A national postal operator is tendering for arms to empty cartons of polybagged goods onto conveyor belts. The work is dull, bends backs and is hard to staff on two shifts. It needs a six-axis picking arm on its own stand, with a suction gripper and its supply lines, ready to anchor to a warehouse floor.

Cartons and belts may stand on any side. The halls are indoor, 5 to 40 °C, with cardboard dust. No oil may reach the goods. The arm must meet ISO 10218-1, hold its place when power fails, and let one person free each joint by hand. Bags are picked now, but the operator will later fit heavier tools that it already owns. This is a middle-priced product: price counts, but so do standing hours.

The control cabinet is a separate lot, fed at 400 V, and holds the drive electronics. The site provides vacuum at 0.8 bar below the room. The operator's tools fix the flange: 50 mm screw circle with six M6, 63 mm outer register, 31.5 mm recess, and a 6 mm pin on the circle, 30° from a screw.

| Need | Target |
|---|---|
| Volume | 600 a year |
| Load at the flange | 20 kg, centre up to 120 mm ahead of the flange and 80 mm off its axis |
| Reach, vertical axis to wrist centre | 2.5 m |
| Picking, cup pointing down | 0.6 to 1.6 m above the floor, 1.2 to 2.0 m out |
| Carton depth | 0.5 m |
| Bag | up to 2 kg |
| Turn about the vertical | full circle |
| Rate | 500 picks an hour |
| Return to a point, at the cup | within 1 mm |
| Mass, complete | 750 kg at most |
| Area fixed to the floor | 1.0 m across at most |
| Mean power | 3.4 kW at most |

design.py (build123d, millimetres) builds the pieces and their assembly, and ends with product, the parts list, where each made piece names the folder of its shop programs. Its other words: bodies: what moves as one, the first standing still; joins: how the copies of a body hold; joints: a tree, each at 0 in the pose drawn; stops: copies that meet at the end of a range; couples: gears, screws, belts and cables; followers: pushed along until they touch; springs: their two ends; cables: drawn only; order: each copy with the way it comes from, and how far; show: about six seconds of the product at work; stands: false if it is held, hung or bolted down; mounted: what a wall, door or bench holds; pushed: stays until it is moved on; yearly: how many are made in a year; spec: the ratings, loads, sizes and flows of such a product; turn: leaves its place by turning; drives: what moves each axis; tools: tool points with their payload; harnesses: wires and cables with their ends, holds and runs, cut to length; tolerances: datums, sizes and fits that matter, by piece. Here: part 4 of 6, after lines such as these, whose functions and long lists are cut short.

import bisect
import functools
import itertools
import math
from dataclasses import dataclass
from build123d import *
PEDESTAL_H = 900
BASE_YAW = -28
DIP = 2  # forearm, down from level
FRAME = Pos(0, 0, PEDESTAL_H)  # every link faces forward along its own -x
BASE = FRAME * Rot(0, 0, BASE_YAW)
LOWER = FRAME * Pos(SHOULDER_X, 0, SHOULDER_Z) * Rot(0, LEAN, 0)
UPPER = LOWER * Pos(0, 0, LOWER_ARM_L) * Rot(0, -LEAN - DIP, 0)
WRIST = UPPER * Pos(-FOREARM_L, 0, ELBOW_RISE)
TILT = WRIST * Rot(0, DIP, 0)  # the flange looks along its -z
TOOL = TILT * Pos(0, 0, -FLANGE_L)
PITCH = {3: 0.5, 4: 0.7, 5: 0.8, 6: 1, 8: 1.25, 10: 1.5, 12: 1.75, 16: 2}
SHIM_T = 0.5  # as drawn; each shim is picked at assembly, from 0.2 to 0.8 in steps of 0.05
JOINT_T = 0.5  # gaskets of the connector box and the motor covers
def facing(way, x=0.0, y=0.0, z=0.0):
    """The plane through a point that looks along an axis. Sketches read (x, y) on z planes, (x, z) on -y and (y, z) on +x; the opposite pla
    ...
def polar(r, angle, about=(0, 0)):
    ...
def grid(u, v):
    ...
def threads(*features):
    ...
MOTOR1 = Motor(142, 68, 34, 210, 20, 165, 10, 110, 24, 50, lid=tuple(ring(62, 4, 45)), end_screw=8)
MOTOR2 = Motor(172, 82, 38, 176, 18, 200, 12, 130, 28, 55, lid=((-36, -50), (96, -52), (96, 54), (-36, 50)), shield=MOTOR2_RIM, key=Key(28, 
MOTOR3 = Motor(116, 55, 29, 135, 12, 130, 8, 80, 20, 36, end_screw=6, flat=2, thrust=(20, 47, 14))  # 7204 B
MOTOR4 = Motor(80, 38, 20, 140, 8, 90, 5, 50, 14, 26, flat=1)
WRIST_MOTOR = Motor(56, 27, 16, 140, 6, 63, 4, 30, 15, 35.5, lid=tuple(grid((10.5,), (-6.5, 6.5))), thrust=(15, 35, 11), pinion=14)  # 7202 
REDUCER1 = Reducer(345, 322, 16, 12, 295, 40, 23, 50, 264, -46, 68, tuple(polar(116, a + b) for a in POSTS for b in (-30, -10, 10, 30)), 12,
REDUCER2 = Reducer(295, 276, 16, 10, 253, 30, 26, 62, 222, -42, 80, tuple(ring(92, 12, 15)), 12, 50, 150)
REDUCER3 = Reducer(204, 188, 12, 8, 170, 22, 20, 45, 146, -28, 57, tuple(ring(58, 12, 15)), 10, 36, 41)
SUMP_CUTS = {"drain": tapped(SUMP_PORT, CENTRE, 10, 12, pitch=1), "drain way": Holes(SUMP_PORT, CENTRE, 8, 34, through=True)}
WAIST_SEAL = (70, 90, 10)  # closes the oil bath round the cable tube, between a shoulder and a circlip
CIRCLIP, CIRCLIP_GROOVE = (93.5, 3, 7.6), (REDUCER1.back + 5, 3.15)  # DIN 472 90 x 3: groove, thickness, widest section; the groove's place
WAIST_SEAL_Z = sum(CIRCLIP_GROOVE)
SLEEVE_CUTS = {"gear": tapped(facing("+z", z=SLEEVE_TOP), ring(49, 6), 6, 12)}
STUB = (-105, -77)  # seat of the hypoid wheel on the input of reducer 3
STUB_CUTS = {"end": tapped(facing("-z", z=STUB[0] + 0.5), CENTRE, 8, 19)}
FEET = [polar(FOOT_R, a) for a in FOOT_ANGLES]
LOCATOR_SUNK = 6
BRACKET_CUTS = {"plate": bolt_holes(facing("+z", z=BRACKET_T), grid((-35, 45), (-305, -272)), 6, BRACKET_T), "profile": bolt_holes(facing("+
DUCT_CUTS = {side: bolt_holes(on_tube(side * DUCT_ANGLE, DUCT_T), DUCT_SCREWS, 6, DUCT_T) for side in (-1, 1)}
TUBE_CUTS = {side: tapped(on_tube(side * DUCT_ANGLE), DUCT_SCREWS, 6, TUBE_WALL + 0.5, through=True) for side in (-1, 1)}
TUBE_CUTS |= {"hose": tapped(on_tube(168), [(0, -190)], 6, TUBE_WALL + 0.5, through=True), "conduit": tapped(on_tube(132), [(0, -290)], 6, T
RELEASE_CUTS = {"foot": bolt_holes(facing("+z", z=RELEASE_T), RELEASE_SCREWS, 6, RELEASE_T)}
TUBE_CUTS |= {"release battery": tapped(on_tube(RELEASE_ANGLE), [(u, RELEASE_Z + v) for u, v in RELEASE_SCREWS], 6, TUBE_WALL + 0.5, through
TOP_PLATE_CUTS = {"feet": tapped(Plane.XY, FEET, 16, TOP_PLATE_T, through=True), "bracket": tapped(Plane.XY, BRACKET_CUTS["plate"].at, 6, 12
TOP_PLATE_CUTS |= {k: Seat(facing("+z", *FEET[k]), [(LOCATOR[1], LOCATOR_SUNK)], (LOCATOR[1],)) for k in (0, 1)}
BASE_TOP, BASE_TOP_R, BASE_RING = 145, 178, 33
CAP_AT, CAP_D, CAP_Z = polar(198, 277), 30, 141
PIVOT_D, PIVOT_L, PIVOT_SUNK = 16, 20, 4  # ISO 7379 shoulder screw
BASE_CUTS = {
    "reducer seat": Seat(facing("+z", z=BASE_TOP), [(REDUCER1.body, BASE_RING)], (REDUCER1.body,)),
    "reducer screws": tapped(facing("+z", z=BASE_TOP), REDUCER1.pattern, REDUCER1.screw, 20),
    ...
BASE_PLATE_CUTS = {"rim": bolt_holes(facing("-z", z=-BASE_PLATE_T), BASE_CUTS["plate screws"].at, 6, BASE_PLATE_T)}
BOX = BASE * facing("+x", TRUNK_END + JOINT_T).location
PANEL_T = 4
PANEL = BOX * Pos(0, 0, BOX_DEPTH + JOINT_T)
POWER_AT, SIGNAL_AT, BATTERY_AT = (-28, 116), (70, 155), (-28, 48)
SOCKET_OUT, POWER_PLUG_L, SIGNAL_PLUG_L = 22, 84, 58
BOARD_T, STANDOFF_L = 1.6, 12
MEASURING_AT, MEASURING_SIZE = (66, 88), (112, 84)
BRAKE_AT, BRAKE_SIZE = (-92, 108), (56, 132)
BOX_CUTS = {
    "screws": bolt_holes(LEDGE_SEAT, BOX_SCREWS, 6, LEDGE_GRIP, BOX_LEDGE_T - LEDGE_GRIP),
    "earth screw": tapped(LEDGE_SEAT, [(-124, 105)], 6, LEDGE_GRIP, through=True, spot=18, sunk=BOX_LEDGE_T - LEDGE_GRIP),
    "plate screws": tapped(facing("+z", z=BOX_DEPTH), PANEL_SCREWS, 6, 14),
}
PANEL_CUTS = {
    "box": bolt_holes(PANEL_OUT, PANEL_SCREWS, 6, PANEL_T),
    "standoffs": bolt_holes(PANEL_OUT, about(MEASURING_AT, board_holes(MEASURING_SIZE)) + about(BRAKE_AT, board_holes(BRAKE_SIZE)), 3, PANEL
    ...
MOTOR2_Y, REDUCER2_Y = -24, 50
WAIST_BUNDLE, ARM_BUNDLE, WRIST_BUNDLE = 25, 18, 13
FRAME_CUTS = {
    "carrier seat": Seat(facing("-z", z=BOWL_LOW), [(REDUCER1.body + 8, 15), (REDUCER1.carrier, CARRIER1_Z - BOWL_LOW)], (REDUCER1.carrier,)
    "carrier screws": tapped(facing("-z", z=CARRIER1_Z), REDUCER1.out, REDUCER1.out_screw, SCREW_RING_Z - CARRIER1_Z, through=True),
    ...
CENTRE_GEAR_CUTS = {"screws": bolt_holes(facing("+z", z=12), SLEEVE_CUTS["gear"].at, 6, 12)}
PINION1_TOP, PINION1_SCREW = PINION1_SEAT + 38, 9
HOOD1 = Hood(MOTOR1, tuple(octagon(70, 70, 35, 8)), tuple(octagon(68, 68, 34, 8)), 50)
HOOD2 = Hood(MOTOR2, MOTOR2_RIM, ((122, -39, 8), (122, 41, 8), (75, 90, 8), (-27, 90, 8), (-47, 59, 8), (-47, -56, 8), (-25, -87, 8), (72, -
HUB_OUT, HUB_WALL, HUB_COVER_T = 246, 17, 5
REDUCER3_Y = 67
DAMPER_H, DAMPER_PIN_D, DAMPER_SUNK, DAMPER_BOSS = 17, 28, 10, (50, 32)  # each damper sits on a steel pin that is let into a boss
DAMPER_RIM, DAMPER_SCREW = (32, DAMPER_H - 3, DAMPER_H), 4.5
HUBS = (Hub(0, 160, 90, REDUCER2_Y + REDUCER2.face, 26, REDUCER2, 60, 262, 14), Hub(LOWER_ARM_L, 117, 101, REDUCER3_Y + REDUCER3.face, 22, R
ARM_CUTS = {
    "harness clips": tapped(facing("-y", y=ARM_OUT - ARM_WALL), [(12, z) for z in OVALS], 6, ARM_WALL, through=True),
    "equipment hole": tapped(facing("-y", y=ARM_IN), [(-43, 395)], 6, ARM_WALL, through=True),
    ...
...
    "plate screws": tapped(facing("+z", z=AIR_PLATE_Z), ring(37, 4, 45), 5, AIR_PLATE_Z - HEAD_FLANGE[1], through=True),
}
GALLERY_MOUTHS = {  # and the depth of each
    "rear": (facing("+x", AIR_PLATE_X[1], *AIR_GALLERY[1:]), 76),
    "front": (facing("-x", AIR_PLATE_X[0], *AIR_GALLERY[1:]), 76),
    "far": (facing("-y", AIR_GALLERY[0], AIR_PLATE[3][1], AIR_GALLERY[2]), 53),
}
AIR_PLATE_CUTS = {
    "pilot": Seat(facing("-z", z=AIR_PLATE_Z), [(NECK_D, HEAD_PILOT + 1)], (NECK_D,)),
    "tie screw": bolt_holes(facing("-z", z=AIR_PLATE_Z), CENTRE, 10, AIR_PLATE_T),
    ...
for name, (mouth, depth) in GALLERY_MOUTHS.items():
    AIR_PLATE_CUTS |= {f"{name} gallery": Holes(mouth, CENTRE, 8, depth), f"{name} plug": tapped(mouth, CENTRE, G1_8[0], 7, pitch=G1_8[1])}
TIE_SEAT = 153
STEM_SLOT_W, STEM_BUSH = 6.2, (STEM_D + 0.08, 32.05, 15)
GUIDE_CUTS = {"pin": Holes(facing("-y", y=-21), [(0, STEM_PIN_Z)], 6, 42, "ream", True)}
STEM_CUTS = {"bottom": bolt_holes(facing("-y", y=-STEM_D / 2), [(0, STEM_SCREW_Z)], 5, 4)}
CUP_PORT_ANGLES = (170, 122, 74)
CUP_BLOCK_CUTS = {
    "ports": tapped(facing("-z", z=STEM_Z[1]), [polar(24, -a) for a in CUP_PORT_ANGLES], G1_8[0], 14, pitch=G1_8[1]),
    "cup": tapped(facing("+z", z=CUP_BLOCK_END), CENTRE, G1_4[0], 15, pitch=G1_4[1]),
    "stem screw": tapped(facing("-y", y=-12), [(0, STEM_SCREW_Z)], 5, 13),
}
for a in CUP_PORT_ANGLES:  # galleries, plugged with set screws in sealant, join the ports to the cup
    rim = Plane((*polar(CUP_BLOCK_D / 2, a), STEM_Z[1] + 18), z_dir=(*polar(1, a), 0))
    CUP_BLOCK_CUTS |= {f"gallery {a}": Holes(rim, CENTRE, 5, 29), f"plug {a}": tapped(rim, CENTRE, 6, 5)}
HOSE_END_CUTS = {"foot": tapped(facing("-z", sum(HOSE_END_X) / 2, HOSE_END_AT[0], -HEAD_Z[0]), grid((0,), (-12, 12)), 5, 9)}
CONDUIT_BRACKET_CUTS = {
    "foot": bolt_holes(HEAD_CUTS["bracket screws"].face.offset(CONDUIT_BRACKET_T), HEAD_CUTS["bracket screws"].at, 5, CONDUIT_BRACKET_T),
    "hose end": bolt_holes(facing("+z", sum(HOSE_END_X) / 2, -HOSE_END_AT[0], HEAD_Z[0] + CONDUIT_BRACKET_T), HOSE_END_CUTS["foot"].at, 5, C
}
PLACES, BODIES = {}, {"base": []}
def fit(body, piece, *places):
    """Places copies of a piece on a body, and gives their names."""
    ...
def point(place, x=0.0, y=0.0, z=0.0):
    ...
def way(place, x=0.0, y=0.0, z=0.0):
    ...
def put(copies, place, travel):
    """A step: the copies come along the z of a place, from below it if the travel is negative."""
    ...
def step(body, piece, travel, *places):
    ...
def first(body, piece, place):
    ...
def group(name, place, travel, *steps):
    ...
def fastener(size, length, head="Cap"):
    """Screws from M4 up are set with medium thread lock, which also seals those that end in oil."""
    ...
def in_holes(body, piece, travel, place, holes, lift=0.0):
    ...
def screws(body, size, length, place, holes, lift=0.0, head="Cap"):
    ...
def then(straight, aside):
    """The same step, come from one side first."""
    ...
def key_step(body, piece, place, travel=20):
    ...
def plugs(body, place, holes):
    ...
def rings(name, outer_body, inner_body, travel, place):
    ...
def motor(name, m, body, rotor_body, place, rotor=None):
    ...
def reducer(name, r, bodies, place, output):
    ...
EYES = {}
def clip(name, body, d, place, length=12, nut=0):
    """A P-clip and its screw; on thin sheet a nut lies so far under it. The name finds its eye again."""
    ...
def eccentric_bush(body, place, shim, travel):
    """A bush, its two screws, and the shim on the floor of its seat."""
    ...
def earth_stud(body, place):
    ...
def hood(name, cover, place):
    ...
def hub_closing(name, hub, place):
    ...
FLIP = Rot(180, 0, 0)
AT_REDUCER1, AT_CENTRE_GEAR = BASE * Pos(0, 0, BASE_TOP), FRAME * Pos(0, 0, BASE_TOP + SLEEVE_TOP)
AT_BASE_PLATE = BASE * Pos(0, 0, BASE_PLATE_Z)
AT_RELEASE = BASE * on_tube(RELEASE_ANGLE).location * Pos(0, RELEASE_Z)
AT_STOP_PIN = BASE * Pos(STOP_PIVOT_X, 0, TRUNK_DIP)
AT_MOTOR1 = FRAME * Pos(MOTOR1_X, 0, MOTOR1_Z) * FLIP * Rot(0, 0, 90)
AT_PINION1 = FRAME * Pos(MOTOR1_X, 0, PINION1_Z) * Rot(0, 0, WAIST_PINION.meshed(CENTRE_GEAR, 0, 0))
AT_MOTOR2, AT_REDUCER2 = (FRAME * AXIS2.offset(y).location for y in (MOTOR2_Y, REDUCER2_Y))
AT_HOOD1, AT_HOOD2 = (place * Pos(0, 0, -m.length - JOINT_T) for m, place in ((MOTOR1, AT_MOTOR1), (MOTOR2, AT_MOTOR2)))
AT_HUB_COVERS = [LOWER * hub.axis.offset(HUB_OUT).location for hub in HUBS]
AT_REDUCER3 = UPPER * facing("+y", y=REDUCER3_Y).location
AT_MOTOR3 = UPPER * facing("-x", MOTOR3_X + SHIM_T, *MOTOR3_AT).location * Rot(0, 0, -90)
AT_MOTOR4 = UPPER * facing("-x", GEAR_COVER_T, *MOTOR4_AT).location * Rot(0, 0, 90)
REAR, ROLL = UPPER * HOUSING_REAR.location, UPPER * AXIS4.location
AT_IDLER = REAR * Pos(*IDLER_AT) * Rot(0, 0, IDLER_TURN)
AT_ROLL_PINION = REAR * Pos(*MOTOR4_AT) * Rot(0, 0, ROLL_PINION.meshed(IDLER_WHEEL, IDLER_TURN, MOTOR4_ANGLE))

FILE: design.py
AT_FRONT_BEARING, AT_REAR_BEARING = ROLL * Pos(0, 0, FRONT_BEARING_X) * FLIP, ROLL * Pos(0, 0, REAR_BEARING_X)
AT_HOSE_PLATE, AT_COVER = UPPER * Pos(0, 0, TOP_PAD), UPPER * COVER_JOINT.location
SPINDLE = TILT * FLIP
AT_FLANGE_BEARINGS = (SPINDLE * Pos(0, 0, SPINDLE_RIB[1]), SPINDLE * Pos(0, 0, SPINDLE_RIB[0]) * FLIP)
AT_TRUNNION = {name: TILT * cheek.location for name, cheek in CHEEKS.items()}
AT_CROSS = {name: WRIST * CHEEKS[name].location * Pos(CROSS_X, 0) * Rot(0, 0, CROSS_PINION.meshed(WRIST_WHEEL, sign * DIP, 0)) for name, sign in SIDES}
AT_WRIST_MOTOR = {name: WRIST * facing("-x", WRIST_FACE + SHIM_T, *(sign * v for v in WRIST_MOTOR_AT)).location * Rot(0, 0, 90 + 90 * sign - WRIST_MOTOR_TURN) for name, sign in SIDES}
AT_TONGUE = AT_WRIST_MOTOR["bend"] * Pos(0, 0, -WRIST_MOTOR.length)
AT_REAR_BLOCK = WRIST * facing("+x", CASE_X[1] - BLOCK_T, *CONDUIT_AT).location
AT_SLIDER = AT_REAR_BLOCK * Rot(0, 180, 0)
AT_OUTLET = AT_SLIDER * OUTLET_FACE.location
AT_FRONT_BLOCK = AT_SLIDER * Pos(0, 0, RETRACTOR_ROOM)
AT_SPRING = AT_SLIDER * Pos(0, 0, SLIDER_T - SPRING_SEAT)
AT_VALVE_PLATE = WRIST * facing("-y", y=MANIFOLD_Y[0]).location
AT_STEM_SPRING, AT_CUP = GRIP * Pos(0, 0, TIE_SEAT), GRIP * Pos(0, 0, CUP_BLOCK_END)
AT_POWER, AT_SIGNAL, AT_BATTERY = PANEL * Pos(*POWER_AT, PANEL_T), PANEL * Pos(*SIGNAL_AT, PANEL_T), PANEL * Pos(*BATTERY_AT) * FLIP
AT_EARTH, AT_ARM_EARTH = BASE * BASE_CUTS["earth screw"].places()[0], LOWER * ARM_CUTS["earth screw"].places()[0]
AT_BOX_EARTH = BOX * BOX_CUTS["earth screw"].places()[0]
BOARD_POSTS = PANEL_CUTS["standoffs"].at

PEDESTAL_STEPS = [
    first("base", "Floor plate", Rot(0, 0, BASE_YAW)),
    step("base", "Pedestal tube", 40, BASE),
    step("base", "Top plate", 40, BASE),
    step("base", "Profile bracket", 40, BASE),
    screws("base", 6, 12, BASE, BRACKET_CUTS["plate"], head="Button"),
    put(fit("base", "Cable duct", BASE), BOX, 80),
    *[screws("base", 6, 10, BASE, holes, head="Button") for holes in DUCT_CUTS.values()],
    step("base", "Release battery", 40, AT_RELEASE),
    screws("base", 6, 12, AT_RELEASE, RELEASE_CUTS["foot"], head="Button"),
    step("base", "Locating sleeve", 20, *[BASE * Pos(*foot, -LOCATOR_SUNK) for foot in FEET[:2]]),
    *clip("pedestal hose", "base", HOSE_D, BASE * TUBE_CUTS["hose"].places()[0]),
    *clip("pedestal conduit", "base", CONDUIT_D, BASE * TUBE_CUTS["conduit"].places()[0]),
]

WAIST_STEPS = [
    first("base", "Base", BASE),
    *clip("base", "base", WAIST_BUNDLE, BASE * BASE_CUTS["harness clip"].places()[0] * Rot(0, 0, 90)),
    step("stop pin", "Stop pin", 30, AT_STOP_PIN),
    step("base", "Pivot screw, thread lock", 45, AT_STOP_PIN * Pos(0, 0, PIVOT_L - PIVOT_SUNK)),
    put(reducer("Reducer 1", REDUCER1, ("base", "frame", "waist input"), AT_REDUCER1, FRAME * Pos(0, 0, BASE_TOP)), BASE, 100),
    screws("base", 12, 40, AT_REDUCER1, REDUCER1.bolts),
    in_holes("base", "Taper plug", 20, AT_REDUCER1, SUMP_CUTS["drain"], -1.2),
    step("waist input", "Centre gear", 20, AT_CENTRE_GEAR),
    screws("waist input", 6, 20, AT_CENTRE_GEAR, CENTRE_GEAR_CUTS["screws"]),
    *group("frame", FRAME, 160, first("frame", "Frame", FRAME), step("frame", "Cable tube", -90, FRAME)),
    in_holes("frame", "Carrier screw, thread lock", 132, FRAME * Pos(0, 0, BASE_TOP), REDUCER1.cuts["output"]),
    step("waist input", "Waist seal", -120, AT_REDUCER1 * Pos(0, 0, WAIST_SEAL_Z)),
    step("waist input", "Waist circlip", -120, AT_REDUCER1 * Pos(0, 0, CIRCLIP_GROOVE[0])),
    *group("motor 1", FRAME, 500, motor("Motor 1", MOTOR1, "frame", "motor 1 rotor", AT_MOTOR1), step("motor 1 rotor", "Waist pinion", -45, AT_PINION1), step("motor 1 rotor", fastener(8, 90), 105, AT_PINION1 * Pos(0, 0, PINION1_SCREW) * FLIP)),
    screws("frame", 10, 35, AT_MOTOR1, MOTOR1.bolts),
    *clip("waist", "frame", WAIST_BUNDLE, FRAME * FRAME_CUTS["waist clip"].places()[0]),
    *clip("deck", "frame", ARM_BUNDLE, FRAME * FRAME_CUTS["deck clip"].places()[0] * Rot(0, 0, 180)),
    step("base", "Base plate", -60, AT_BASE_PLATE),
    screws("base", 6, 12, AT_BASE_PLATE, BASE_PLATE_CUTS["rim"]),
]

SHOULDER_STEPS = [
    in_holes("base", "Washer M16", 20, BASE, BASE_CUTS["foot bolts"]),
    screws("base", 16, 80, BASE, BASE_CUTS["foot bolts"], 3),
    step("base", "Inspection cap", 20, BASE * Pos(*CAP_AT, CAP_Z)),
    put(reducer("Reducer 2", REDUCER2, ("frame", "lower arm", "motor 2 rotor"), AT_REDUCER2, LOWER * HUBS[0].axis.offset(REDUCER2_Y).location), AT_REDUCER2, 200),
    screws("frame", 10, 40, AT_REDUCER2, REDUCER2.bolts),
    put(motor("Motor 2", MOTOR2, "frame", "motor 2 rotor", AT_MOTOR2)["put"], AT_MOTOR2, -220),
    screws("frame", 12, 30, AT_MOTOR2, MOTOR2.bolts),
    step("frame", "Key hole cap", -20, *[AT_MOTOR2 * Pos(x, y, 1 - MOTOR2.length) for x, y in MOTOR2.bolts.at if x > 0]),
    *[plugs("frame", FRAME, FRAME_CUTS[name]) for name in ("ring plugs", "bowl plug")],
    step("frame", "Oil plug", 20, FRAME * FRAME_CUTS["case plugs"].places()[0]),
    step("frame", "Oil hose fitting", 20, FRAME * FRAME_CUTS["case plugs"].places()[1]),
    *clip("oil hose", "frame", WRIST_BUNDLE, FRAME * FRAME_CUTS["oil hose clip"].places()[0]),
    then(step("frame", "Drain coupling", -30, EYES["oil hose"][2] * Rot(90, 0, 0) * Pos(0, 0, -12)), [0, -300, 0]),
    *group(
        "lower arm", AT_REDUCER2, 100,
        first("lower arm", "Lower arm", LOWER),
        *[in_holes("lower arm", piece, 30, LOWER, hub.cuts["dampers"], DAMPER_SUNK) for name, hub in zip(("Shoulder damper", "Elbow damper"), HUBS) for piece in (name, "Damper pin")],
        *[screws("lower arm", 12, 35, LOWER, hub.cuts["dampers"], DAMPER_SUNK + DAMPER_SCREW) for hub in HUBS],
        *earth_stud("lower arm", AT_ARM_EARTH),
        *[s for k, at in enumerate(ARM_CUTS["harness clips"].places()) for s in clip(f"arm {k + 1}", "lower arm", ARM_BUNDLE, LOWER * at)],
    ),
    in_holes("lower arm", "Shoulder hub screw, thread lock", 47, LOWER, HUBS[0].cuts["screws"]),
]

HOUSING_STEPS = [
    first("arm housing", "Arm housing", UPPER),
    *group(
        "reducer 3", AT_REDUCER3, 180,
        {"put": reducer("Reducer 3", REDUCER3, ("arm housing", "lower arm", "elbow input"), AT_REDUCER3, LOWER * HUBS[1].axis.offset(REDUCER3_Y).location)},
        step("elbow input", "Elbow wheel shim", -40, AT_REDUCER3 * Pos(0, 0, STUB[1] - SHIM_T)),
        key_step("elbow input", "Elbow key", AT_REDUCER3 * Pos(0, 0, sum(STUB) / 2)),
        step("elbow input", "Elbow hypoid wheel", -40, AT_REDUCER3),
        step("elbow input", "Wide washer M8", 20, AT_REDUCER3 * Pos(0, 0, STUB[0]) * FLIP),
        screws("elbow input", 8, 20, AT_REDUCER3, STUB_CUTS["end"], 3.5),
    ),
    screws("arm housing", 8, 35, AT_REDUCER3, REDUCER3.bolts),
    *group(
        "motor 3", AT_MOTOR3, -110,
        motor("Motor 3", MOTOR3, "arm housing", "motor 3 rotor", AT_MOTOR3),
        step("motor 3 rotor", "Elbow hypoid pinion", 40, AT_MOTOR3),
        step("motor 3 rotor", fastener(6, 30), 40, AT_MOTOR3 * Pos(0, 0, ELBOW_PINION_SEAT)),
        step("arm housing", "Motor 3 shim", 70, AT_MOTOR3),
    ),
    screws("arm housing", 8, 25, AT_MOTOR3, MOTOR3.bolts),
    step("arm housing", "Front bearing cup", 70, AT_FRONT_BEARING),
    step("arm housing", "Rear bearing cup", 240, AT_REAR_BEARING),
    *eccentric_bush("arm housing", UPPER * IDLER_BUSH_FACE.location * Rot(0, 0, 90), "Idler bearing shim", 240),
    rings("Idler bearing", "arm housing", "idler", 240, AT_IDLER * Pos(0, 0, GEAR_FLOOR - SMALL_BEARING[2])),
    step("arm housing", "Nose seal", -20, ROLL * Pos(0, 0, NOSE_X + 2)),
    *[plugs("arm housing", UPPER, HOUSING_CUTS[name]) for name in HOUSING_PLUGS],
    *[step("arm housing", "Taper plug", 20, UPPER * HOUSING_CUTS[name].places(-1.2)[0]) for name in ELBOW_PORTS],
    step("arm housing", "Grommet", 20, UPPER * facing("-x", GROMMET_X, *CABLE_INLET).location),
    *clip("nose", "arm housing", ARM_BUNDLE, UPPER * HOUSING_CUTS["nose clip"].places()[0] * Rot(0, 0, 180)),
]

ROLL_STEPS = [
    in_holes("lower arm", "Elbow hub screw, thread lock", 37, LOWER, HUBS[1].cuts["screws"]),
    *group(
        "forearm", ROLL, -360,
        first("forearm", "Forearm", WRIST),
        step("forearm", "Journal", 20, ROLL),
        in_holes("forearm", "Journal screw, thread lock", 37, ROLL, JOURNAL_CUTS["screws"]),
        step("forearm", "Front bearing cone", -320, AT_FRONT_BEARING),
    ),
    step("forearm", "Preload ring", 240, ROLL * Pos(0, 0, PRELOAD_X)),
    step("forearm", "Rear bearing cone", 240, AT_REAR_BEARING),
    then(key_step("forearm", "Roll key", ROLL * Pos(0, 0, ROLL_KEY_AT), 8), [200, 0, 0]),
    step("forearm", "Roll wheel", 240, ROLL),
    step("forearm", "Shaft nut", 200, ROLL * Pos(0, 0, WHEEL_HUB[1])),
    *group(
        "idler", AT_IDLER, 200,
        first("idler", "Idler shaft", AT_IDLER),
        key_step("idler", "Idler key", AT_IDLER * Pos(0, 0, sum(IDLER_HUB) / 2)),
        step("idler", "Idler wheel", 60, AT_IDLER),
        rings("Idler bearing", "arm housing", "idler", 20, AT_IDLER * Pos(0, 0, IDLER_RACE)),
    ),
    step("arm housing", "Dowel 6x20", 20, *[UPPER * at for at in HOUSING_CUTS["dowels"].places(-10)]),
    step("arm housing", "Gear gasket", 240, REAR),
    *group("gear cover", REAR, 240, first("arm housing", "Gear cover", REAR), *eccentric_bush("arm housing", REAR * COVER_BUSH_FACE.location * Rot(0, 0, 90), "Idler bearing shim", 20)),
    screws("arm housing", 6, 35, REAR, GEAR_COVER_CUTS["screws"]),
    step("arm housing", "Tail seal", -30, ROLL * Pos(0, 0, GEAR_COVER_T - 0.5) * FLIP),
    step("forearm", "Harness liner", 880, ROLL * Pos(0, 0, LINER_X[0])),
    *[in_holes("forearm", "Set screw", 8, ROLL, holes, (LINER_D - TAIL_D) / 2 + 5) for holes in LINER_SCREWS.values()],
    *group(
        "motor 4", REAR, 80,
        motor("Motor 4", MOTOR4, "arm housing", "motor 4 rotor", AT_MOTOR4, AT_ROLL_PINION * Pos(0, 0, GEAR_COVER_T) * FLIP),
        step("motor 4 rotor", "Roll pinion", -30, AT_ROLL_PINION),
        in_holes("motor 4 rotor", "Set screw", 10, AT_ROLL_PINION, ROLL_PINION_CUTS["set screws"]),
    ),
    screws("arm housing", 5, 16, AT_MOTOR4, MOTOR4.bolts),
    put(fit("arm housing", "Cable bracket", UPPER), REAR, 220),
    screws("arm housing", 5, 10, UPPER, CABLE_BRACKET_CUTS["foot"]),
    *clip("roll", "arm housing", WRIST_BUNDLE, UPPER * CABLE_BRACKET_CUTS["clip"].places()[0] * Rot(0, 0, 90), nut=CABLE_BRACKET_T),
    *clip("inner", "arm housing", ARM_BUNDLE, UPPER * HOUSING_CUTS["inner clip"].places()[0]),
]


def mitre(body, place):
    return [
        step(body, "Mitre gear", -20, place),
        step(body, "Wide washer M6", 10, place * Pos(0, 0, MITRE[0]) * FLIP),
        screws(body, 6, 16, place, END_THREAD, 2.5),
    ]


def cross_shaft(name):
    place, body, ears = AT_CROSS[name], f"{name} cross shaft", WRIST_CUTS[f"{name} cross bush screws"]
    return [
        *eccentric_bush("forearm", WRIST * WRIST_CUTS[f"{name} web bush"].face.location, "Web bearing shim", 70),
        rings("Web bearing", "forearm", body, 70, place * Pos(0, 0, WEB_RACE)),
        *group(
            body, place, 70,
            first(body, "Cross pinion", place),
            *group(
                f"{name} cross bush", place, -55,
                first("forearm", "Cross bush", WRIST * ears.face.location),
                step("forearm", "Cross bearing shim", -20, place * Pos(0, 0, CROSS_RACE + CROSS_BEARING[2])),
                rings("Cross bearing", "forearm", body, -20, place * Pos(0, 0, CROSS_RACE)),
            ),
            key_step(body, "Cross key", place * Pos(0, 0, CROSS_KEY_AT)),
            step(body, "Wrist hypoid wheel", -40, place),
        ),
        in_holes("forearm", "Washer M5", 20, WRIST, ears, CROSS_BUSH.t),
        screws("forearm", 5, 16, WRIST, ears, CROSS_BUSH.t + 1.2),
    ]


def wrist_motor(name):
    place, body = AT_WRIST_MOTOR[name], f"{name} rotor"
    return [*group(f"{name} motor", place, -50, motor("Wrist motor", WRIST_MOTOR, "forearm", body, place), step("forearm", "Wrist motor shim", 40, place)), screws("forearm", 4, 14, place, WRIST_MOTOR.bolts)]


def wrist_cover(name):
    place = WRIST * CHEEKS[name].offset(CHEEK_OUT + WRIST_GASKET_T).location
    return [
        step("forearm", "Wrist gasket", 10, place * Pos(0, 0, -WRIST_GASKET_T)),
        step("forearm", "Wrist cover", 10, place),
        screws("forearm", 4, 12, place, WRIST_COVER_CUTS["screws"], head="Button"),
        in_holes("forearm", "Level plug", 10, place, WRIST_COVER_CUTS["plug"]),
    ]


WRIST_STEPS = [  # the bearing cap and both trunnions are set on the tilt body, and the housing on the forearm, with flange sealant, which isn't drawn
    first("forearm", "Wrist housing", WRIST),
    *[s for name in CHEEKS for s in cross_shaft(name)],
    *[step("forearm", "Thin seal", 40, place * Pos(0, 0, CHEEK_IN)) for place in AT_TRUNNION.values()],
    *[rings("Bend bearing", "forearm", "tilt body", 40, place * Pos(0, 0, CHEEK_FLOOR - BEND_BEARING[2])) for place in AT_TRUNNION.values()],
    *group(
        "tilt body", ROLL, -130,
        first("tilt body", "Tilt body", TILT),
        *group(
            "spindle", SPINDLE, 60,
            first("tilt body", "Bearing cap", SPINDLE),
            *[step("tilt body", "Flange bearing outer ring", 30, place) for place in AT_FLANGE_BEARINGS],
            step("flange", "Flange bearing inner ring", 30, AT_FLANGE_BEARINGS[0]),
            step("tilt body", "Flange seal", -10, SPINDLE * Pos(0, 0, CAP_END) * FLIP),
            step("flange", "Tool flange", 70, SPINDLE),
            step("flange", "Spindle sleeve", -40, SPINDLE * Pos(0, 0, SPINDLE_RIB[0])),
            step("flange", "Flange bearing inner ring", 40, AT_FLANGE_BEARINGS[1]),
            step("flange", "Spindle nut", 30, SPINDLE * Pos(0, 0, SPINDLE_CONES[0]) * FLIP),
            *mitre("flange", SPINDLE),
            step("tilt body", "Cap shim", -60, SPINDLE * Pos(0, 0, TILT_NOSE)),
        ),
        screws("tilt body", 4, 20, SPINDLE, CAP_CUTS["screws"]),
    ),
    step("tilt body", "Bend wheel", 40, AT_TRUNNION["bend"]),
    screws("tilt body", 5, 35, AT_TRUNNION["bend"], BEND_WHEEL_CUTS["screws"]),
    in_holes("tilt body", "Dowel 5x30", 35, AT_TRUNNION["bend"], BEND_WHEEL_CUTS["dowels"], -31),
    *group(
        "turn shaft", AT_TRUNNION["turn"], 60,
        first("tilt body", "Trunnion", AT_TRUNNION["turn"]),
        rings("Wheel bearing", "tilt body", "turn shaft", 20, AT_TRUNNION["turn"] * Pos(0, 0, TURN_RACES[1])),
        step("turn shaft", "Turn wheel", 50, AT_TRUNNION["turn"]),
        step("turn shaft", "Turn spacer", -40, AT_TRUNNION["turn"] * Pos(0, 0, TURN_RIB[0])),
        rings("Turn bearing", "tilt body", "turn shaft", -30, AT_TRUNNION["turn"] * Pos(0, 0, TURN_RACES[0])),
        step("turn shaft", "Mitre shim", -20, AT_TRUNNION["turn"] * Pos(0, 0, MITRE[2])),
        *mitre("turn shaft", AT_TRUNNION["turn"]),
        step("tilt body", "Bend bearing shim", -50, AT_TRUNNION["turn"] * Pos(0, 0, CHEEK_FLOOR)),
    ),
    screws("tilt body", 4, 30, AT_TRUNNION["turn"], TRUNNION_CUTS["screws"]),
    *[s for name in CHEEKS for s in wrist_motor(name) + wrist_cover(name)],
    step("forearm", "Tie bracket", -20, AT_TONGUE),
    screws("forearm", 3, 8, AT_TONGUE, TONGUE_CUTS["foot"], head="Button"),
]

PANEL_STEPS = [
    first("base", "Connector plate", PANEL),
    put(fit("base", "Power socket", AT_POWER), PANEL, 30),
    put(fit("base", "Signal socket", AT_SIGNAL), PANEL, 30),
    screws("base", 4, 8, PANEL, PANEL_CUTS["power screws"], 4),
    screws("base", 3, 6, PANEL, PANEL_CUTS["signal screws"], 3),
    step("base", "Battery", 20, AT_BATTERY),
    screws("base", 3, 6, PANEL, PANEL_CUTS["battery"], 3),
    step("base", "Standoff", -20, *[PANEL * Pos(*at, -STANDOFF_L) for at in BOARD_POSTS]),
    screws("base", 3, 8, PANEL, PANEL_CUTS["standoffs"], head="Button"),
    step("base", "Measuring board", 60, PANEL * Pos(*MEASURING_AT, -STANDOFF_L) * FLIP),
    *group("brake release", PANEL, -60, first("base", "Brake board", PANEL * Pos(*BRAKE_AT, -STANDOFF_L) * FLIP), step("base", "Brake button", 10, *[PANEL * Pos(*at, -STANDOFF_L) for at in PANEL_CUTS["buttons"].at])),
    step("base", fastener(3, 6), 8, *[PANEL * Pos(*at, -STANDOFF_L - BOARD_T) * FLIP for at in BOARD_POSTS]),
]

CLOSING_STEPS = [
    *group("connector plate", PANEL, 120, *PANEL_STEPS),
    screws("base", 6, 16, PANEL, PANEL_CUTS["box"]),
    *hood("Motor 1", HOOD1, AT_HOOD1),
    *hood("Motor 2", HOOD2, AT_HOOD2),
    *hub_closing("Shoulder hub cover", HUBS[0], AT_HUB_COVERS[0]),
    *hub_closing("Elbow hub cover", HUBS[1], AT_HUB_COVERS[1]),
    step("arm housing", "Cover gasket", 260, AT_COVER),
    step("arm housing", "Rear cover", 260, AT_COVER),
    screws("arm housing", 5, 20, AT_COVER, COVER_CUTS["screws"]),
    step("base", "Power plug", 30, AT_POWER * Pos(0, 0, SOCKET_OUT)),
    step("base", "Signal plug", 30, AT_SIGNAL * Pos(0, 0, SOCKET_OUT)),
    *earth_stud("base", AT_EARTH),
]

BOX_STEPS = [
    *group(
        "connector box", BOX, 100,
        first("base", "Connector box", BOX),
        step("base", "Box gasket", -20, BOX * Pos(0, 0, -JOINT_T)),
        step("base", "Plate gasket", 20, PANEL * Pos(0, 0, -JOINT_T)),
        *earth_stud("base", AT_BOX_EARTH),
    ),
    screws("base", 6, 20, BOX, BOX_CUTS["screws"]),
]

RETRACTOR_STEPS = [
    first("forearm", "Saddle", WRIST),
    *group(
        "valve block", WRIST, -120,
        first("forearm", "Manifold", WRIST),
        step("forearm", "Valve", 20, *[WRIST * Pos(x, 0, MANIFOLD_Z[0]) * FLIP for x in VALVE_XS]),
        screws("forearm", 3, 12, WRIST, MANIFOLD_CUTS["valve screws"], VALVE_FOOT),
        step("forearm", "Hose tail", 20, WRIST * MANIFOLD_CUTS["inlet"].places()[0]),
        in_holes("forearm", "Vacuum sensor", 20, WRIST, MANIFOLD_CUTS["sensor"]),
    ),
    screws("forearm", 5, 10, WRIST, SADDLE_CUTS["manifold"]),
    step("forearm", "Push-in elbow", 20, *[WRIST * at * Rot(0, 0, 90) for at in MANIFOLD_CUTS["outlets"].places()]),
    *group(
        "slide", WRIST, 40,
        first("forearm", "End block", AT_FRONT_BLOCK),
        step("forearm", "Guide rod", -20, *[AT_SLIDER * Pos(*at, -GUIDE_SEATED) for at in GUIDES]),
        step("forearm", "Stop sleeve", -380, *[AT_SLIDER * Pos(*at, SLIDER_T + SLIDER_TRAVEL) for at in GUIDES]),
        step("forearm", "Retractor spring", -380, AT_SPRING),
        step("slider", "Slider", -60, AT_SLIDER),
        step("slider", "Conduit fork", -20, AT_SLIDER * Pos(0, 0, FORK_SUNK - FORK_T)),
        screws("slider", 4, 12, AT_SLIDER, SLIDER_CUTS["fork"], FORK_T, "Button"),
        step("slider", "Conduit outlet", 20, AT_OUTLET),
        screws("slider", 4, 20, AT_SLIDER, SLIDER_CUTS["outlet screws"], OUTLET_T),
        step("forearm", "End block", 20, AT_REAR_BLOCK),
    ),
    screws("forearm", 5, 12, WRIST, SADDLE_CUTS["blocks"], head="Button"),
    step("forearm", "Valve plate", 10, AT_VALVE_PLATE),
    screws("forearm", 4, 10, AT_VALVE_PLATE, VALVE_PLATE_CUTS["screws"], head="Button"),
]

TOOLING_STEPS = [
    *group("retractor", WRIST, 180, *RETRACTOR_STEPS),
    screws("forearm", 6, 12, WRIST, SADDLE_CUTS["forearm"]),
    step("forearm", "Retractor case", 110, WRIST),
    screws("forearm", 4, 10, WRIST, CASE_CUTS["screws"], head="Button"),
    *clip("valve lead", "forearm", VALVE_LEAD_D, WRIST * LEAD_BOSS.location),
    step("arm housing", "Hose plate", 20, AT_HOSE_PLATE),
    screws("arm housing", 6, 16, AT_HOSE_PLATE, HOSE_PLATE_CUTS["foot"]),
    *clip("top conduit", "arm housing", CONDUIT_GUIDE, AT_HOSE_PLATE * HOSE_PLATE_CUTS["clips"].places()[0], 10),
    *clip("top hose", "arm housing", HOSE_D, AT_HOSE_PLATE * HOSE_PLATE_CUTS["clips"].places()[1], 10),
    *[s for k, at in enumerate(ARM_CUTS["hose clips"].places()) for s in clip(f"arm hose {k + 1}", "lower arm", HOSE_D, LOWER * at)],
    *[s for k, at in enumerate(ARM_CUTS["conduit clips"].places()) for s in clip(f"arm conduit {k + 1}", "lower arm", CONDUIT_D, LOWER * at * Rot(0, 0, 180))],
    step("flange", "Dowel 6x16", 20, GRIP * Pos(*TOOL_DOWEL[0], -8)),
    step("flange", "Gripper adapter", 20, GRIP),
    screws("flange", 6, 20, GRIP, ADAPTER_CUTS["screws"]),
    step("flange", "Dowel 6x16", 20, GRIP * ADAPTER_CUTS["head dowel"].places(-8)[0]),
    *group(
        "gripper head", GRIP, 90,
        first("flange", "Gripper head", GRIP),
        *group(
            "conduit holder", GRIP * CONDUIT_BRACKET_CUTS["foot"].face.location, 30,
            first("flange", "Conduit bracket", GRIP),
            step("flange", "Hose end", 20, TOOL),
            screws("flange", 5, 10, GRIP, CONDUIT_BRACKET_CUTS["hose end"]),
        ),
        screws("flange", 5, 10, GRIP, CONDUIT_BRACKET_CUTS["foot"]),
        *group(
            "air plate", GRIP, 30,
            first("flange", "Air plate", GRIP),
            *[in_holes("flange", "Blanking plug", 10, GRIP, AIR_PLATE_CUTS[f"{name} plug"]) for name in GALLERY_MOUTHS],
            *[in_holes("flange", "Push-in fitting", 20, GRIP, AIR_PLATE_CUTS[name]) for name in ("air in", "air out")],
            in_holes("flange", "Vacuum gauge", 20, GRIP, AIR_PLATE_CUTS["gauge"]),
        ),
        screws("flange", 5, 30, GRIP, AIR_PLATE_CUTS["screws"]),
    ),
    step("flange", "Stem guide", 20, GRIP),
    step("flange", fastener(10, 100), 240, GRIP * Pos(0, 0, TIE_SEAT)),
    step("flange", "Stem spring", 140, AT_STEM_SPRING),
    *[step("flange", "Stem bush", 70, GRIP * Pos(0, 0, z)) for z in (STEM_Z[0], GUIDE_END - STEM_BUSH[2])],
    *group(
        "stem", GRIP, 80,
        first("stem", "Cup block", GRIP),
        *[step("stem", "Gallery plug", 10, GRIP * CUP_BLOCK_CUTS[f"plug {a}"].places()[0]) for a in CUP_PORT_ANGLES],
        step("stem", "Push-in fitting", 20, *[GRIP * at for at in CUP_BLOCK_CUTS["ports"].places()]),
        put(fit("stem", "Cup fitting", AT_CUP) + fit("stem", "Suction cup", AT_CUP), GRIP, 20),
        step("stem", "Stem", -40, GRIP),
        screws("stem", 5, 12, GRIP, STEM_CUTS["bottom"], head="Button"),
    ),
    in_holes("flange", "Dowel 6x40", 50, GRIP, GUIDE_CUTS["pin"], -41),
]

ORDER = [
    *PEDESTAL_STEPS,
    *group("waist", BASE, 40, *WAIST_STEPS),
    *SHOULDER_STEPS,
    *group("arm housing", AT_REDUCER3, -60, *HOUSING_STEPS),
    *ROLL_STEPS,
    step("forearm", "Dowel 6x20", 20, *[WRIST * at for at in FOREARM_CUTS["dowels"].places(-10)]),
    *BOX_STEPS,
    *group("wrist", ROLL, -240, *WRIST_STEPS),
    *[then(step("forearm", fastener(6, 30), 32, *[WRIST * at for at in WRIST_CUTS["screws"].places()[k::2]]), [0, 0, z]) for k, z in enumerate((200, -200))],
    *CLOSING_STEPS,
    *TOOLING_STEPS,
]


# ---------------------------------------------------------------- parts list
STEEL, SHIM_STEEL, SHAFT_STEEL, GEAR_STEEL, IRON = "mild steel S235", "stainless spring steel 301", "steel C45", "case-hardening steel 16MnCr5", "ductile iron"
TOUGH_STEEL = "structural steel S355"
WHEEL_STEEL = "alloy steel 42CrMo4"  # bought tempered to 300 HB; no quench follows the hobbing of the close pairs' wheels; the roll and bend wheels are gas-nitrided, which leaves their teeth true
ALLOY, SHEET_ALLOY, CAST_ALLOY = "aluminium 6061-T6", "aluminium 5052-H32", "aluminium A356"  # the foundry delivers the cast links solution treated and aged to T6, which is no step of this shop
DIE_ALLOY = "aluminium A380"
WHITE, GREY, BLACK, ANODISED = "#cfcfcb paint", "#9a9b9b paint", "#1c1c1e paint", "#1a1a1c anodised"
ZINC, BRIGHT, BLACKENED, RUBBER = "zinc steel", "steel", "blackened steel", "black rubber"
WAIST_GEARS = "module 2.5, case-hardened, flanks ground to ISO 1328 grade 5, sold with the hollow reducer"
ELBOW_SET = "hypoid reducer set 3.4:1, hardened and lapped"
POWER_PAIR = "heavy-duty connector pair with locking lever, size 10B, 400 V: two modules of 3 x 40 A and 4 x 10 A, one of 8 x 16 A, and an earth bar"
CUP = "bellows suction cup 60 mm with G1/4 fitting, 95 N"


def made(material, finish, *cuts):
    return {"material": material, "finish": finish} | ({"threads": threads(*cuts)} if cuts else {})


def bought(name, finish, grams, material="steel", **more):
    return {"bought": name, "finish": finish, "material": material, "grams": grams, **more}


def thread(d, pitch, to, start=0):
    """Along z: downward a male thread, upward a female one."""
    return [{"male": to < start, "d": d, "pitch": pitch, "from": [0, 0, start], "to": [0, 0, to]}]


def lip_seal(size, grams, compound="NBR"):
    return bought("rotary shaft seal {}x{}x{}, {}".format(*size, compound), RUBBER, grams, f"rubber {compound}")


def servo(rating, more=""):
    return f"AC servo motor 400 V, {rating}, with resolver, shaft seal and 24 V holding brake{more}"


def motor_parts(name, m, unit, grams, race_grams=0):
    return {
        f"{name} stator": bought(unit, WHITE, round(0.76 * grams) - 2 * race_grams, threads=threads(m.cuts)),
        f"{name} rotor": bought(unit, BRIGHT, round(0.17 * grams), threads=threads(m.rotor_cuts)),
        f"{name} brake": bought(unit, BLACKENED, round(0.06 * grams)),
        f"{name} resolver": bought(unit, "copper", round(0.01 * grams)),
        f"{name} O-ring": bought(unit, RUBBER, 1, "rubber NBR"),
    } | ({f"{name} thrust bearing": bought(unit, "chrome", race_grams)} if m.thrust else {})


def reducer_parts(name, r, rating, grams, input_cuts):
    unit = f"cycloidal reducer {r.ratio}:1, {rating}, with main bearings"
    case, carrier, disc, shaft, bearing = grams
    return {
        f"{name} case": bought(unit, WHITE, case, threads=threads(SUMP_CUTS) * r.through),
        f"{name} carrier": bought(unit, BRIGHT, carrier, threads=threads(r.cuts)),
        f"{name} cycloid disc": bought(unit, BRIGHT, disc),
        f"{name} input": bought(unit, BRIGHT, shaft, threads=threads(input_cuts)),
        f"{name} main bearing": bought(unit, "chrome", bearing),
        f"{name} seal": bought(unit, RUBBER, round(0.3 * r.carrier), "rubber NBR"),
        f"{name} O-ring": bought(unit, RUBBER, 3, "rubber NBR"),
        f"{name} output O-ring": bought(unit, RUBBER, 2, "rubber NBR"),
    } | {f"{name} {seal} seal": bought(unit, RUBBER, 35, "rubber FKM") for seal in ("lower", "input") if r.through}


def bearing(name, sold_as, grams=(0, 0), parts=("outer ring", "inner ring")):
    return {f"{name} bearing {part}": bought(sold_as, "chrome", g) if g else {"bought": sold_as} for part, g in zip(parts, grams)}


WRIST_DRIVE = servo("500 W, 1.6 N m, 1.5 A, to 5500 rpm", ", on paired 7202 B front bearings, with its hardened and lapped hypoid reducer set 20.5:1, the pinion cut on the shaft")
MADE = {
    "Floor plate": made(STEEL, GREY),
    "Pedestal tube": made(STEEL, GREY, TUBE_CUTS),
    "Top plate": made(STEEL, GREY, TOP_PLATE_CUTS),
    "Profile bracket": made(STEEL, ZINC),
    "Cable duct": made(STEEL, GREY),
    "Locating sleeve": made(SHAFT_STEEL, BLACKENED),
    "Base": made(IRON, WHITE, BASE_CUTS),
    "Base plate": made(STEEL, ZINC),
    "Stop pin": made(TOUGH_STEEL, ZINC),
    "Connector box": made(CAST_ALLOY, BLACK),
    "Connector plate": made(STEEL, BLACK, PANEL_CUTS),
    "Box gasket": made("rubber NBR", RUBBER),
    "Plate gasket": made("rubber NBR", RUBBER),
    "Measuring board": made("FR4", "green plastic"),
    "Brake board": made("FR4", "green plastic"),
    "Frame": made(IRON, WHITE, FRAME_CUTS),
    "Cable tube": made(SHAFT_STEEL, BRIGHT),
    "Motor 1 cover": made(DIE_ALLOY, WHITE, HOOD1.cuts),
    "Motor 2 cover": made(DIE_ALLOY, WHITE, HOOD2.cuts),
    "Motor 1 gasket": made("rubber NBR", RUBBER),
    "Motor 2 gasket": made("rubber NBR", RUBBER),
    "Lower arm": made(CAST_ALLOY, WHITE, ARM_CUTS, *[hub.cuts for hub in HUBS]),
    "Damper pin": made(SHAFT_STEEL, ZINC),
    "Shoulder hub cover": made(STEEL, WHITE, HUBS[0].cover_cuts),
    "Elbow hub cover": made(STEEL, WHITE, HUBS[1].cover_cuts),
    "Arm housing": made(CAST_ALLOY, WHITE, HOUSING_CUTS),
    "Journal": made(SHAFT_STEEL, BRIGHT, JOURNAL_THREADS, LINER_SCREWS),
    "Preload ring": made(SHAFT_STEEL, BRIGHT),
    "Harness liner": made("acetal (POM)", "black plastic"),
    "Eccentric bush": made(SHAFT_STEEL, BRIGHT),
    "Roll wheel": made(WHEEL_STEEL, BRIGHT, ROLL_WHEEL_CUTS),
    "Idler shaft": made(GEAR_STEEL, BRIGHT),
    "Idler wheel": made(GEAR_STEEL, BRIGHT),
    "Roll pinion": made(GEAR_STEEL, BRIGHT, ROLL_PINION_CUTS),
    "Gear cover": made(ALLOY, "aluminium", GEAR_COVER_CUTS),
    "Gear gasket": made("rubber NBR", RUBBER),
    "Cable bracket": made(STEEL, ZINC),
    "Tie bracket": made(STEEL, ZINC),
    "Cover gasket": made("rubber NBR", RUBBER),
    "Rear cover": made(DIE_ALLOY, WHITE),
    "Hose plate": made(STEEL, ZINC, HOSE_PLATE_CUTS),
    "Forearm": made(CAST_ALLOY, WHITE, FOREARM_CUTS),
    "Wrist housing": made(CAST_ALLOY, WHITE, WRIST_CUTS),
    "Wrist gasket": made("rubber NBR", RUBBER),
    "Wrist cover": made(DIE_ALLOY, WHITE, WRIST_COVER_CUTS),
    "Motor 3 shim": made(SHIM_STEEL, BRIGHT),
    "Wrist motor shim": made(SHIM_STEEL, BRIGHT),
    "Cap shim": made(SHIM_STEEL, BRIGHT),
    "Cross pinion": made(GEAR_STEEL, BRIGHT),
    "Cross bush": made(SHAFT_STEEL, BRIGHT),
    "Tilt body": made(ALLOY, WHITE, TILT_CUTS),
    "Bend wheel": made(WHEEL_STEEL, BRIGHT),
    "Trunnion": made(SHAFT_STEEL, BRIGHT),
    "Turn wheel": made(WHEEL_STEEL, BRIGHT, TURN_WHEEL_CUTS),
    "Turn spacer": made(SHAFT_STEEL, BRIGHT),
    "Bearing cap": made(SHAFT_STEEL, BLACKENED),
    "Spindle sleeve": made(SHAFT_STEEL, BRIGHT),
    "Tool flange": made(SHAFT_STEEL, BLACKENED, FLANGE_CUTS, FLANGE_THREADS),
    "Saddle": made(SHEET_ALLOY, WHITE),
    "Retractor case": made(SHEET_ALLOY, WHITE),
    "End block": made(ALLOY, "aluminium", BLOCK_CUTS),
    "Slider": made("acetal (POM)", "black plastic", SLIDER_CUTS),
    "Conduit fork": made(STEEL, ZINC),
    "Stop sleeve": made(ALLOY, "aluminium"),
    "Retractor spring": made("spring steel", BLACKENED),
    "Manifold": made(ALLOY, "aluminium", MANIFOLD_CUTS),
    "Valve plate": made(SHEET_ALLOY, WHITE),
    "Gripper adapter": made(ALLOY, ANODISED, ADAPTER_CUTS),
    "Gripper head": made(ALLOY, ANODISED, HEAD_CUTS),
    "Air plate": made(ALLOY, ANODISED, AIR_PLATE_CUTS),
    "Conduit bracket": made(STEEL, BLACK),
    "Stem guide": made(ALLOY, ANODISED),
    "Stem spring": made("spring steel", BLACKENED),
    "Stem": made(ALLOY, ANODISED),
    "Cup block": made(ALLOY, ANODISED, CUP_BLOCK_CUTS),
}
PIECES = {
    **{name: {"folder": name.lower().replace(" ", "_"), **entry} for name, entry in MADE.items()},
    **reducer_parts("Reducer 1", REDUCER1, "hollow, 1960 N m", (8100, 26500, 5200, 6600, 1150), SLEEVE_CUTS),
    **reducer_parts("Reducer 2", REDUCER2, "3100 N m", (6900, 24000, 4900, 2200, 1050), {}),
    **reducer_parts("Reducer 3", REDUCER3, "1080 N m", (3100, 7400, 1250, 1280, 370), STUB_CUTS),
    **motor_parts("Motor 1", MOTOR1, servo("2.5 kW, 12 N m, 8.5 A, to 4000 rpm"), 14000),
    **motor_parts("Motor 2", MOTOR2, servo("4.5 kW, 20 N m, 16 A, to 4500 rpm"), 22000),
    **motor_parts("Motor 3", MOTOR3, servo("1.8 kW, 7 N m, 5.5 A, to 4500 rpm", ", on paired 7204 B front bearings"), 10000, 110),
    **motor_parts("Motor 4", MOTOR4, servo("750 W, 2.4 N m, 1.9 A, to 4500 rpm"), 3500),
    **motor_parts("Wrist motor", WRIST_MOTOR, WRIST_DRIVE, 1800, 45),
    **bearing("Front", "taper roller bearing 32012, 60x95x23", (168, 370), ("cup", "cone")),
    **bearing("Rear", "taper roller bearing 32011, 55x90x23", (158, 350), ("cup", "cone")),
    **bearing("Idler", "BEARING 6001"),
    **bearing("Cross", "deep groove ball bearing 16006, 30x55x9", (58, 29)),
    **bearing("Web", "BEARING 6001"),
    **bearing("Turn", "angular contact ball bearing 7004 A, 20x42x12", (46, 22)),
    **bearing("Wheel", "angular contact ball bearing 71904 A, 20x37x9", (24, 12)),
    **bearing("Bend", "thin-section ball bearing 61814, 70x90x10", (90, 50)),
    **bearing("Flange", "taper roller bearing 32005, 25x47x15", (38, 76)),
    "Thin seal": lip_seal(THIN_SEAL, 8),
    "Waist seal": lip_seal(WAIST_SEAL, 42, "FKM"),
    "Waist circlip": bought("bore circlip DIN 472 90 x 3", BLACKENED, 35, "spring steel"),
    "Nose seal": lip_seal(NOSE_SEAL, 60),
    "Tail seal": lip_seal(TAIL_SEAL, 18),
    "Flange seal": lip_seal(FLANGE_SEAL, 3),
    "Centre gear": bought(f"centre gear, 80 teeth, {WAIST_GEARS}", BRIGHT, 3720),
    "Waist pinion": bought(f"input gear, 40 teeth, {WAIST_GEARS}", BRIGHT, 2430),
    "Elbow hypoid wheel": bought(ELBOW_SET, BRIGHT, 1150),
    "Elbow hypoid pinion": bought(ELBOW_SET, BRIGHT, 230),
    "Wrist hypoid wheel": bought(WRIST_DRIVE, BRIGHT, 195),
    "Mitre gear": bought("spiral mitre gearbox set 1:1, module 2, 22 teeth, hardened and lapped", BRIGHT, 90),
    "Shaft nut": bought("self-locking shaft nut KM10, M50 x 1.5", BLACKENED, 140, threads=thread(*JOURNAL_THREAD[:2], 11)),
    "Roll key": bought("parallel key DIN 6885 A 8x7x25", BRIGHT, 10),
    "Elbow key": bought("parallel key DIN 6885 A 8x7x20", BRIGHT, 8),
    "Idler key": bought("parallel key DIN 6885 A 5x5x12", BRIGHT, 2),
    "Cross key": bought("parallel key DIN 6885 A 5x5x20", BRIGHT, 4),
    "Spindle nut": bought("self-locking shaft nut KM4, M20 x 1", BLACKENED, 20, threads=thread(*SPINDLE_THREAD[:2], SPINDLE_NUT[2])),
    **{name: bought(f"shim ring {bore} x {outside} x {t:g}, steel, from a graded set", BRIGHT, round(0.006 * t * (outside**2 - bore**2), 1)) for name, (bore, outside, t) in SHIM_RINGS.items()},
    "Shoulder damper": bought("polyurethane buffer ring 60 x 28 x 17", "#b4b4b0 plastic", 44, "TPU"),
    "Elbow damper": bought("polyurethane buffer ring 50 x 28 x 17", "#b4b4b0 plastic", 26, "TPU"),
    "Inspection cap": bought("rubber closing plug for a 30 mm hole", RUBBER, 6, "rubber EPDM"),
    "Oil plug": bought("screw plug DIN908 M12x1.5 with captive seal, steel", ZINC, 13, threads=thread(12, 1.5, -12)),
    "Level plug": bought("short screw plug M10x1 with captive seal, steel", ZINC, 6, threads=thread(10, 1, -5)),
    "Drain coupling": bought("self-closing drain coupling for oil hose", ZINC, 18),
    "Oil hose fitting": bought("straight fitting M12x1.5 for oil hose", ZINC, 30, threads=thread(12, 1.5, -10)),
    "Cable gland": bought("split flange cable gland with moulded seal, for leads of 11 to 13 mm, polyamide", "#cfcfcb plastic", 14, "nylon"),
    "Key hole cap": bought("sealing end cap 20 x 4, NBR", RUBBER, 2, "rubber NBR"),
    "Harness clamp": bought("split flange clamp with rubber insert for an 18 mm bundle", "black plastic", 25, "nylon"),
    "Power socket": bought(POWER_PAIR, "grey paint", 160, "aluminium"),
    "Power plug": bought(POWER_PAIR, "grey paint", 240, "aluminium"),
    "Signal socket": bought("flange socket M23, 12 pins", "chrome", 55, "brass", threads=thread(23, 1, SOCKET_OUT - 10, SOCKET_OUT)),
    "Signal plug": bought("cable plug M23, 12 pins", "chrome", 90, "brass", threads=thread(23, 1, 0, -10)),
    "Battery": bought("lithium thionyl chloride back-up pack 7.2 V, fused, with lead", "blue plastic", 60, "ABS"),
    "Release battery": bought("lithium battery pack 24 V, 1 A, fused, in a wall box, with 1 m lead and a size 10B plug wired to the brake buttons' supply only", "yellow plastic", 700, "ABS"),
    "Brake button": bought("sealed board push button 12 x 12, pins on 12.5 x 5, 24 V 3 A", "black plastic", 4, "nylon"),
    "Standoff": bought("hexagon standoff M3x12, brass, tapped through", "brass", 2, "brass", threads=thread(3, 0.5, STANDOFF_L)),
    "Guide rod": bought("hardened and ground linear shaft 10 h6 x 370", "chrome", 226),
    "Valve": bought("3/2 vacuum solenoid valve 24 V 5 W with leads, for sub-base mounting, 6 mm bore", "black plastic", 110, "nylon"),
    "Hose tail": bought("hose tail G1/2 for 25 mm bore hose", "brass", 80, "brass", threads=thread(*G1_2, -12)),
    "Push-in elbow": bought("swivel push-in elbow G1/8", "black plastic", 12, "brass", threads=thread(*G1_8, -6)),
    "Push-in fitting": bought("push-in fitting G1/8 for 10 mm tube", "black plastic", 14, "brass", threads=thread(*G1_8, -6)),
    "Hose end": bought("conduit end holder 48 mm with three push-in ports", "black plastic", 70, "nylon", threads=threads(HOSE_END_CUTS)),
    "Blanking plug": bought("blanking plug G1/8 with captive seal, brass", "brass", 6, "brass", threads=thread(*G1_8, -5)),
    "Vacuum gauge": bought("vacuum gauge 27 mm, 0 to -1 bar, G1/8 at the back, brass case", "brass", 28, "brass", threads=thread(*G1_8, -6)),
    "Conduit outlet": bought("conduit side outlet with three push-in ports and an M12 4-pin socket", "black plastic", 30, "nylon"),

    "Vacuum sensor": bought("vacuum sensor G1/8, 0 to -1 bar, 24 V, two-wire 4-20 mA, with lead", "black plastic", 18, "brass", threads=thread(*G1_8, -6)),
    "Stem bush": bought("polymer plain bush 28 x 32 x 15", "black plastic", 4, "acetal (POM)"),
    "Cup fitting": bought(CUP, "aluminium", 23, "aluminium", threads=thread(*G1_4, -9)),
    "Suction cup": bought(CUP, "yellow rubber", 16, "rubber NBR"),
    "Gallery plug": {"bought": "ISO4026 M6x5"},
    "Dowel 5x30": {"bought": "ISO2338 5x30"},
    "Dowel 6x16": {"bought": "ISO2338 6x16"},
    "Dowel 6x20": {"bought": "ISO2338 6x20"},
    "Dowel 6x40": {"bought": "ISO2338 6x40"},
    "Taper plug": bought("taper screw plug DIN 906 M10x1, coated with sealant", ZINC, 4, threads=thread(10, 1, -8)),
    "Grommet": bought("split rubber grommet for a 34 mm hole", RUBBER, 11, "rubber EPDM"),
    "Set screw": {"bought": "ISO4026 M4x5"},
    "Nut M6": {"bought": "ISO4032 M6"},
    "Shoulder hub screw, thread lock": bought("socket cap screw M12x45, 12.9, with captive hardened washer", BLACKENED, 60, threads=thread(12, PITCH[12], -42.5)),
    "Elbow hub screw, thread lock": bought("socket cap screw M10x35, 12.9, with captive hardened washer", BLACKENED, 34, threads=thread(10, PITCH[10], -33)),
    "Carrier screw, thread lock": bought("socket cap screw M12x130, 12.9, with captive bonded sealing washer", BLACKENED, 128, threads=thread(12, PITCH[12], -128.5)),
    "Journal screw, thread lock": bought("socket cap screw M8x35, 12.9, with captive bonded sealing washer", BLACKENED, 19, threads=thread(8, PITCH[8], -34)),
    "Pivot screw, thread lock": bought("shoulder screw ISO 7379 16 x 20, M12, 12.9", BLACKENED, 80, threads=thread(12, PITCH[12], -PIVOT_L - 18, -PIVOT_L)),
    "Washer M16": {"bought": "ISO7089 M16"},
    "Earth washer": bought("serrated lock washer DIN 6798 A for M6", ZINC, 0.5),
    "Earth screw": {"bought": "ISO4762 M6x10"},
    "Washer M5": bought("large washer ISO 7093 for M5", ZINC, 1.5),
    "Wide washer M6": bought("extra large washer ISO 7094 for M6, hardened", ZINC, 5.4),
    "Wide washer M8": bought("extra large washer ISO 7094 for M8", ZINC, 13),
    **{f"P-clip {d}": bought(f"heavy cushioned loop clamp for {d} mm, M6", RUBBER, d) for d in (VALVE_LEAD_D, WRIST_BUNDLE, ARM_BUNDLE, WAIST_BUNDLE, HOSE_D, CONDUIT_D, CONDUIT_GUIDE)},
    **{name: {"bought": f"{standard} {name.split()[2].rstrip(',')}"} for head, standard in (("Cap screw", "ISO4762"), ("Button screw", "ISO7380")) for name in PLACES if name.startswith(head)},
}


# ---------------------------------------------------------------- wiring and hoses
PHASE_AMPS = (8.5, 16, 5.5, 1.9, 1.5, 1.5)  # so wound, no motor gives more than 335 V of back-EMF at its axis's top speed
PHASE_WIRES = ("AWG14", "4 mm2", "AWG16", "AWG20", "AWG20", "AWG20")
BRAKE_AMPS = (0.7, 0.9, 0.6, 0.4, 0.3, 0.3)
MOTORS = [("Motor 1 stator-1", MOTOR1, AT_MOTOR1), ("Motor 2 stator-1", MOTOR2, AT_MOTOR2), ("Motor 3 stator-1", MOTOR3, AT_MOTOR3), ("Motor 4 stator-1", MOTOR4, AT_MOTOR4)]
MOTORS += [(f"Wrist motor stator-{k}", WRIST_MOTOR, place) for k, place in enumerate(AT_WRIST_MOTOR.values(), 1)]
POWER_PINS = [(str(k), point(AT_POWER, *pin, -20)) for k, pin in enumerate(grid((-10, -3.3, 3.3, 10), range(-21, 29, 7)), 1)]
BUS = [("+24V", "red", 0.3), ("GND", "blue", 0.3), ("A", "white", 0.05), ("B", "green", 0.05)]


def resolver_nets(axis):
    """Excitation, sine and cosine, each with its return, and the screen."""
    return [f"EXC{(axis + 2) // 3}", "GND", f"SIN{axis}", "GND", f"COS{axis}", "GND", "GND"]


def end(copy, by, place, z=0.0, **more):
    """A lead's end on the z of a place."""
    return {"on": copy, "by": by, "at": point(place, z=z), "out": way(place, z=1), "row": way(place, x=1), **more}


def open_end(place, at, out, **more):
    return {"by": "open", "at": point(place, *at), "out": way(place, *out), **more}


def held(name):
    _, copy, eye = EYES[name]
    return {"by": copy, "at": point(eye), "along": way(eye, y=1)}


def gripped(copy, place, z):
    return {"by": copy, "at": point(place, z=z), "along": way(place, z=1)}


def breakout(place, at, along):
    return {"at": point(place, *at), "along": way(place, *along)}


def led(place, *points):
    return [point(place, *p) for p in points]


def covered(cover, *via):
    return {"via": list(via), "cover": cover}


def to_cabinet(y):
    return open_end(BASE, (455, y, 15 - PEDESTAL_H), (0, 0, 1))


def motor_plugs(axis):
    """Phases and earth have a plug of their own; resolver and brake share the other."""
    return ("motor", {1: "Mega-Fit 2x2", 2: "Powerpole 2x2", 3: "Mega-Fit 2x2"}.get(axis, "Mini-Fit 2x2")), ("resolver", "Micro-Fit 2x5")


def motor_wires(axis):
    size, socket = f"{PHASE_WIRES[axis - 1]} flex 600 V", "main power" if axis <= 2 else "power"
    wires = [[f"{phase}{axis}", f"{socket}.{4 * axis - 4 + k}", f"motor {axis}.{k}", f"{size} {colour}", PHASE_AMPS[axis - 1]] for k, phase, colour in zip((1, 2, 3), "UVW", ("brown", "black", "grey"))]
    wires.append(["PE", f"{socket}.{4 * axis}", f"motor {axis}.4", f"{size} green-yellow"])
    return wires + [[net, f"brakes.{pin}", f"resolver {axis}.{k}", f"AWG22 flex 600 V {colour}", BRAKE_AMPS[axis - 1]] for net, pin, k, colour in ((f"BRAKE{axis}", axis, 9, "red"), ("0V", axis + 6, 10, "blue"))]


def resolver_cable(axis):
    cores = [[net, str(7 * ((axis - 1) % 3) + k), str(k), colour, 0.05] for k, (net, colour) in enumerate(zip(resolver_nets(axis), ("white", "brown", "green", "yellow", "grey", "pink", "screen")), 1)]
    return {"kind": "6x0.14 screened robot cable, twisted pairs, 600 V", "d": 4.2, "from": "main resolvers" if axis <= 3 else "wrist resolvers", "to": f"resolver {axis}", "cores": cores}


WAIST_COIL = [(*polar(r, a), z) for r, a, z in ((168, 45, 54), (145, 90, 56), (112, 135, 56), (66, 175, 60), (20, 195, 88))]  # a loose half turn over the base's floor winds and unwinds with the waist
SERVICE_LOOP = [(80, -100, 175), (185, -92, 180), (240, -50, 180), (220, -4, 175)]  # drawn forward, it lets the wrist stand 240 off to be plugged and tied; it is then drawn back and clipped
TIE_X = WRIST_FACE + WRIST_MOTOR.length + TONGUE_L - 10
ARM_HARNESS = {
    "name": "Arm",
    "after": BOX_STEPS[-1]["put"][0],
    "ends": {
        "main power": end("Power socket-1", "screw", AT_POWER * FLIP, 20, pins=dict(POWER_PINS[:8]), amps=40, mm2=6),
        "power": end("Power socket-1", "spring", AT_POWER * FLIP, 20, pins=dict(POWER_PINS[8:]), amps=10),
        "brake supply": {"board": "Brake board-1", "ref": "J1"},
        "brakes": {"board": "Brake board-1", "ref": "J2"},
        "main resolvers": {"board": "Measuring board-1", "ref": "J2"},
        "wrist resolvers": {"board": "Measuring board-1", "ref": "J3"},
        **{f"{name} {axis}": end(copy, plug, place * m.mouth(k).location, keyed="numbered sleeve and lead length") for axis, (copy, m, place) in enumerate(MOTORS, 1) for k, (name, plug) in enumerate(motor_plugs(axis))},
        "arm earth": {"on": "Earth screw-1", "by": "ring M6", "at": point(AT_ARM_EARTH), "out": way(LOWER, z=-1), "row": way(AT_ARM_EARTH, z=1)},
        "box earth": {"on": "Earth screw-3", "by": "ring M6", "at": point(AT_BOX_EARTH), "out": way(BOX, x=1), "row": way(BOX, z=1)},
    },
    "holds": {
        **{name: held(name) for name in ("base", "waist", "deck", "arm 1", "arm 2", "nose", "inner")},
        "roll": held("roll") | {"after": "@wrist"},
        **{name: gripped(f"Harness clamp-{k}", place, HUB_COVER_T + 8) for k, (name, place) in enumerate(zip(("shoulder", "elbow"), AT_HUB_COVERS), 1)},
        **{f"gland {k}": gripped(f"Cable gland-{k}", place, 6) for k, place in enumerate(PLACES["Cable gland"], 1)},
        "trunk": breakout(BASE, (186, -10, 54), (0.4, -1, 0.1)),
        "inlet": gripped("Grommet-1", PLACES["Grommet"][0], -4.5),
        "frame": breakout(FRAME, (0, 0, 330), (0, 0, 1)),
        "cover": breakout(UPPER, (15, -111, 134), (0.25, 0.15, 1)),
        "wrist": {"tie": "Tie bracket-1", **breakout(WRIST, (TIE_X, 0, 0), (1, 0, 0))},
    },
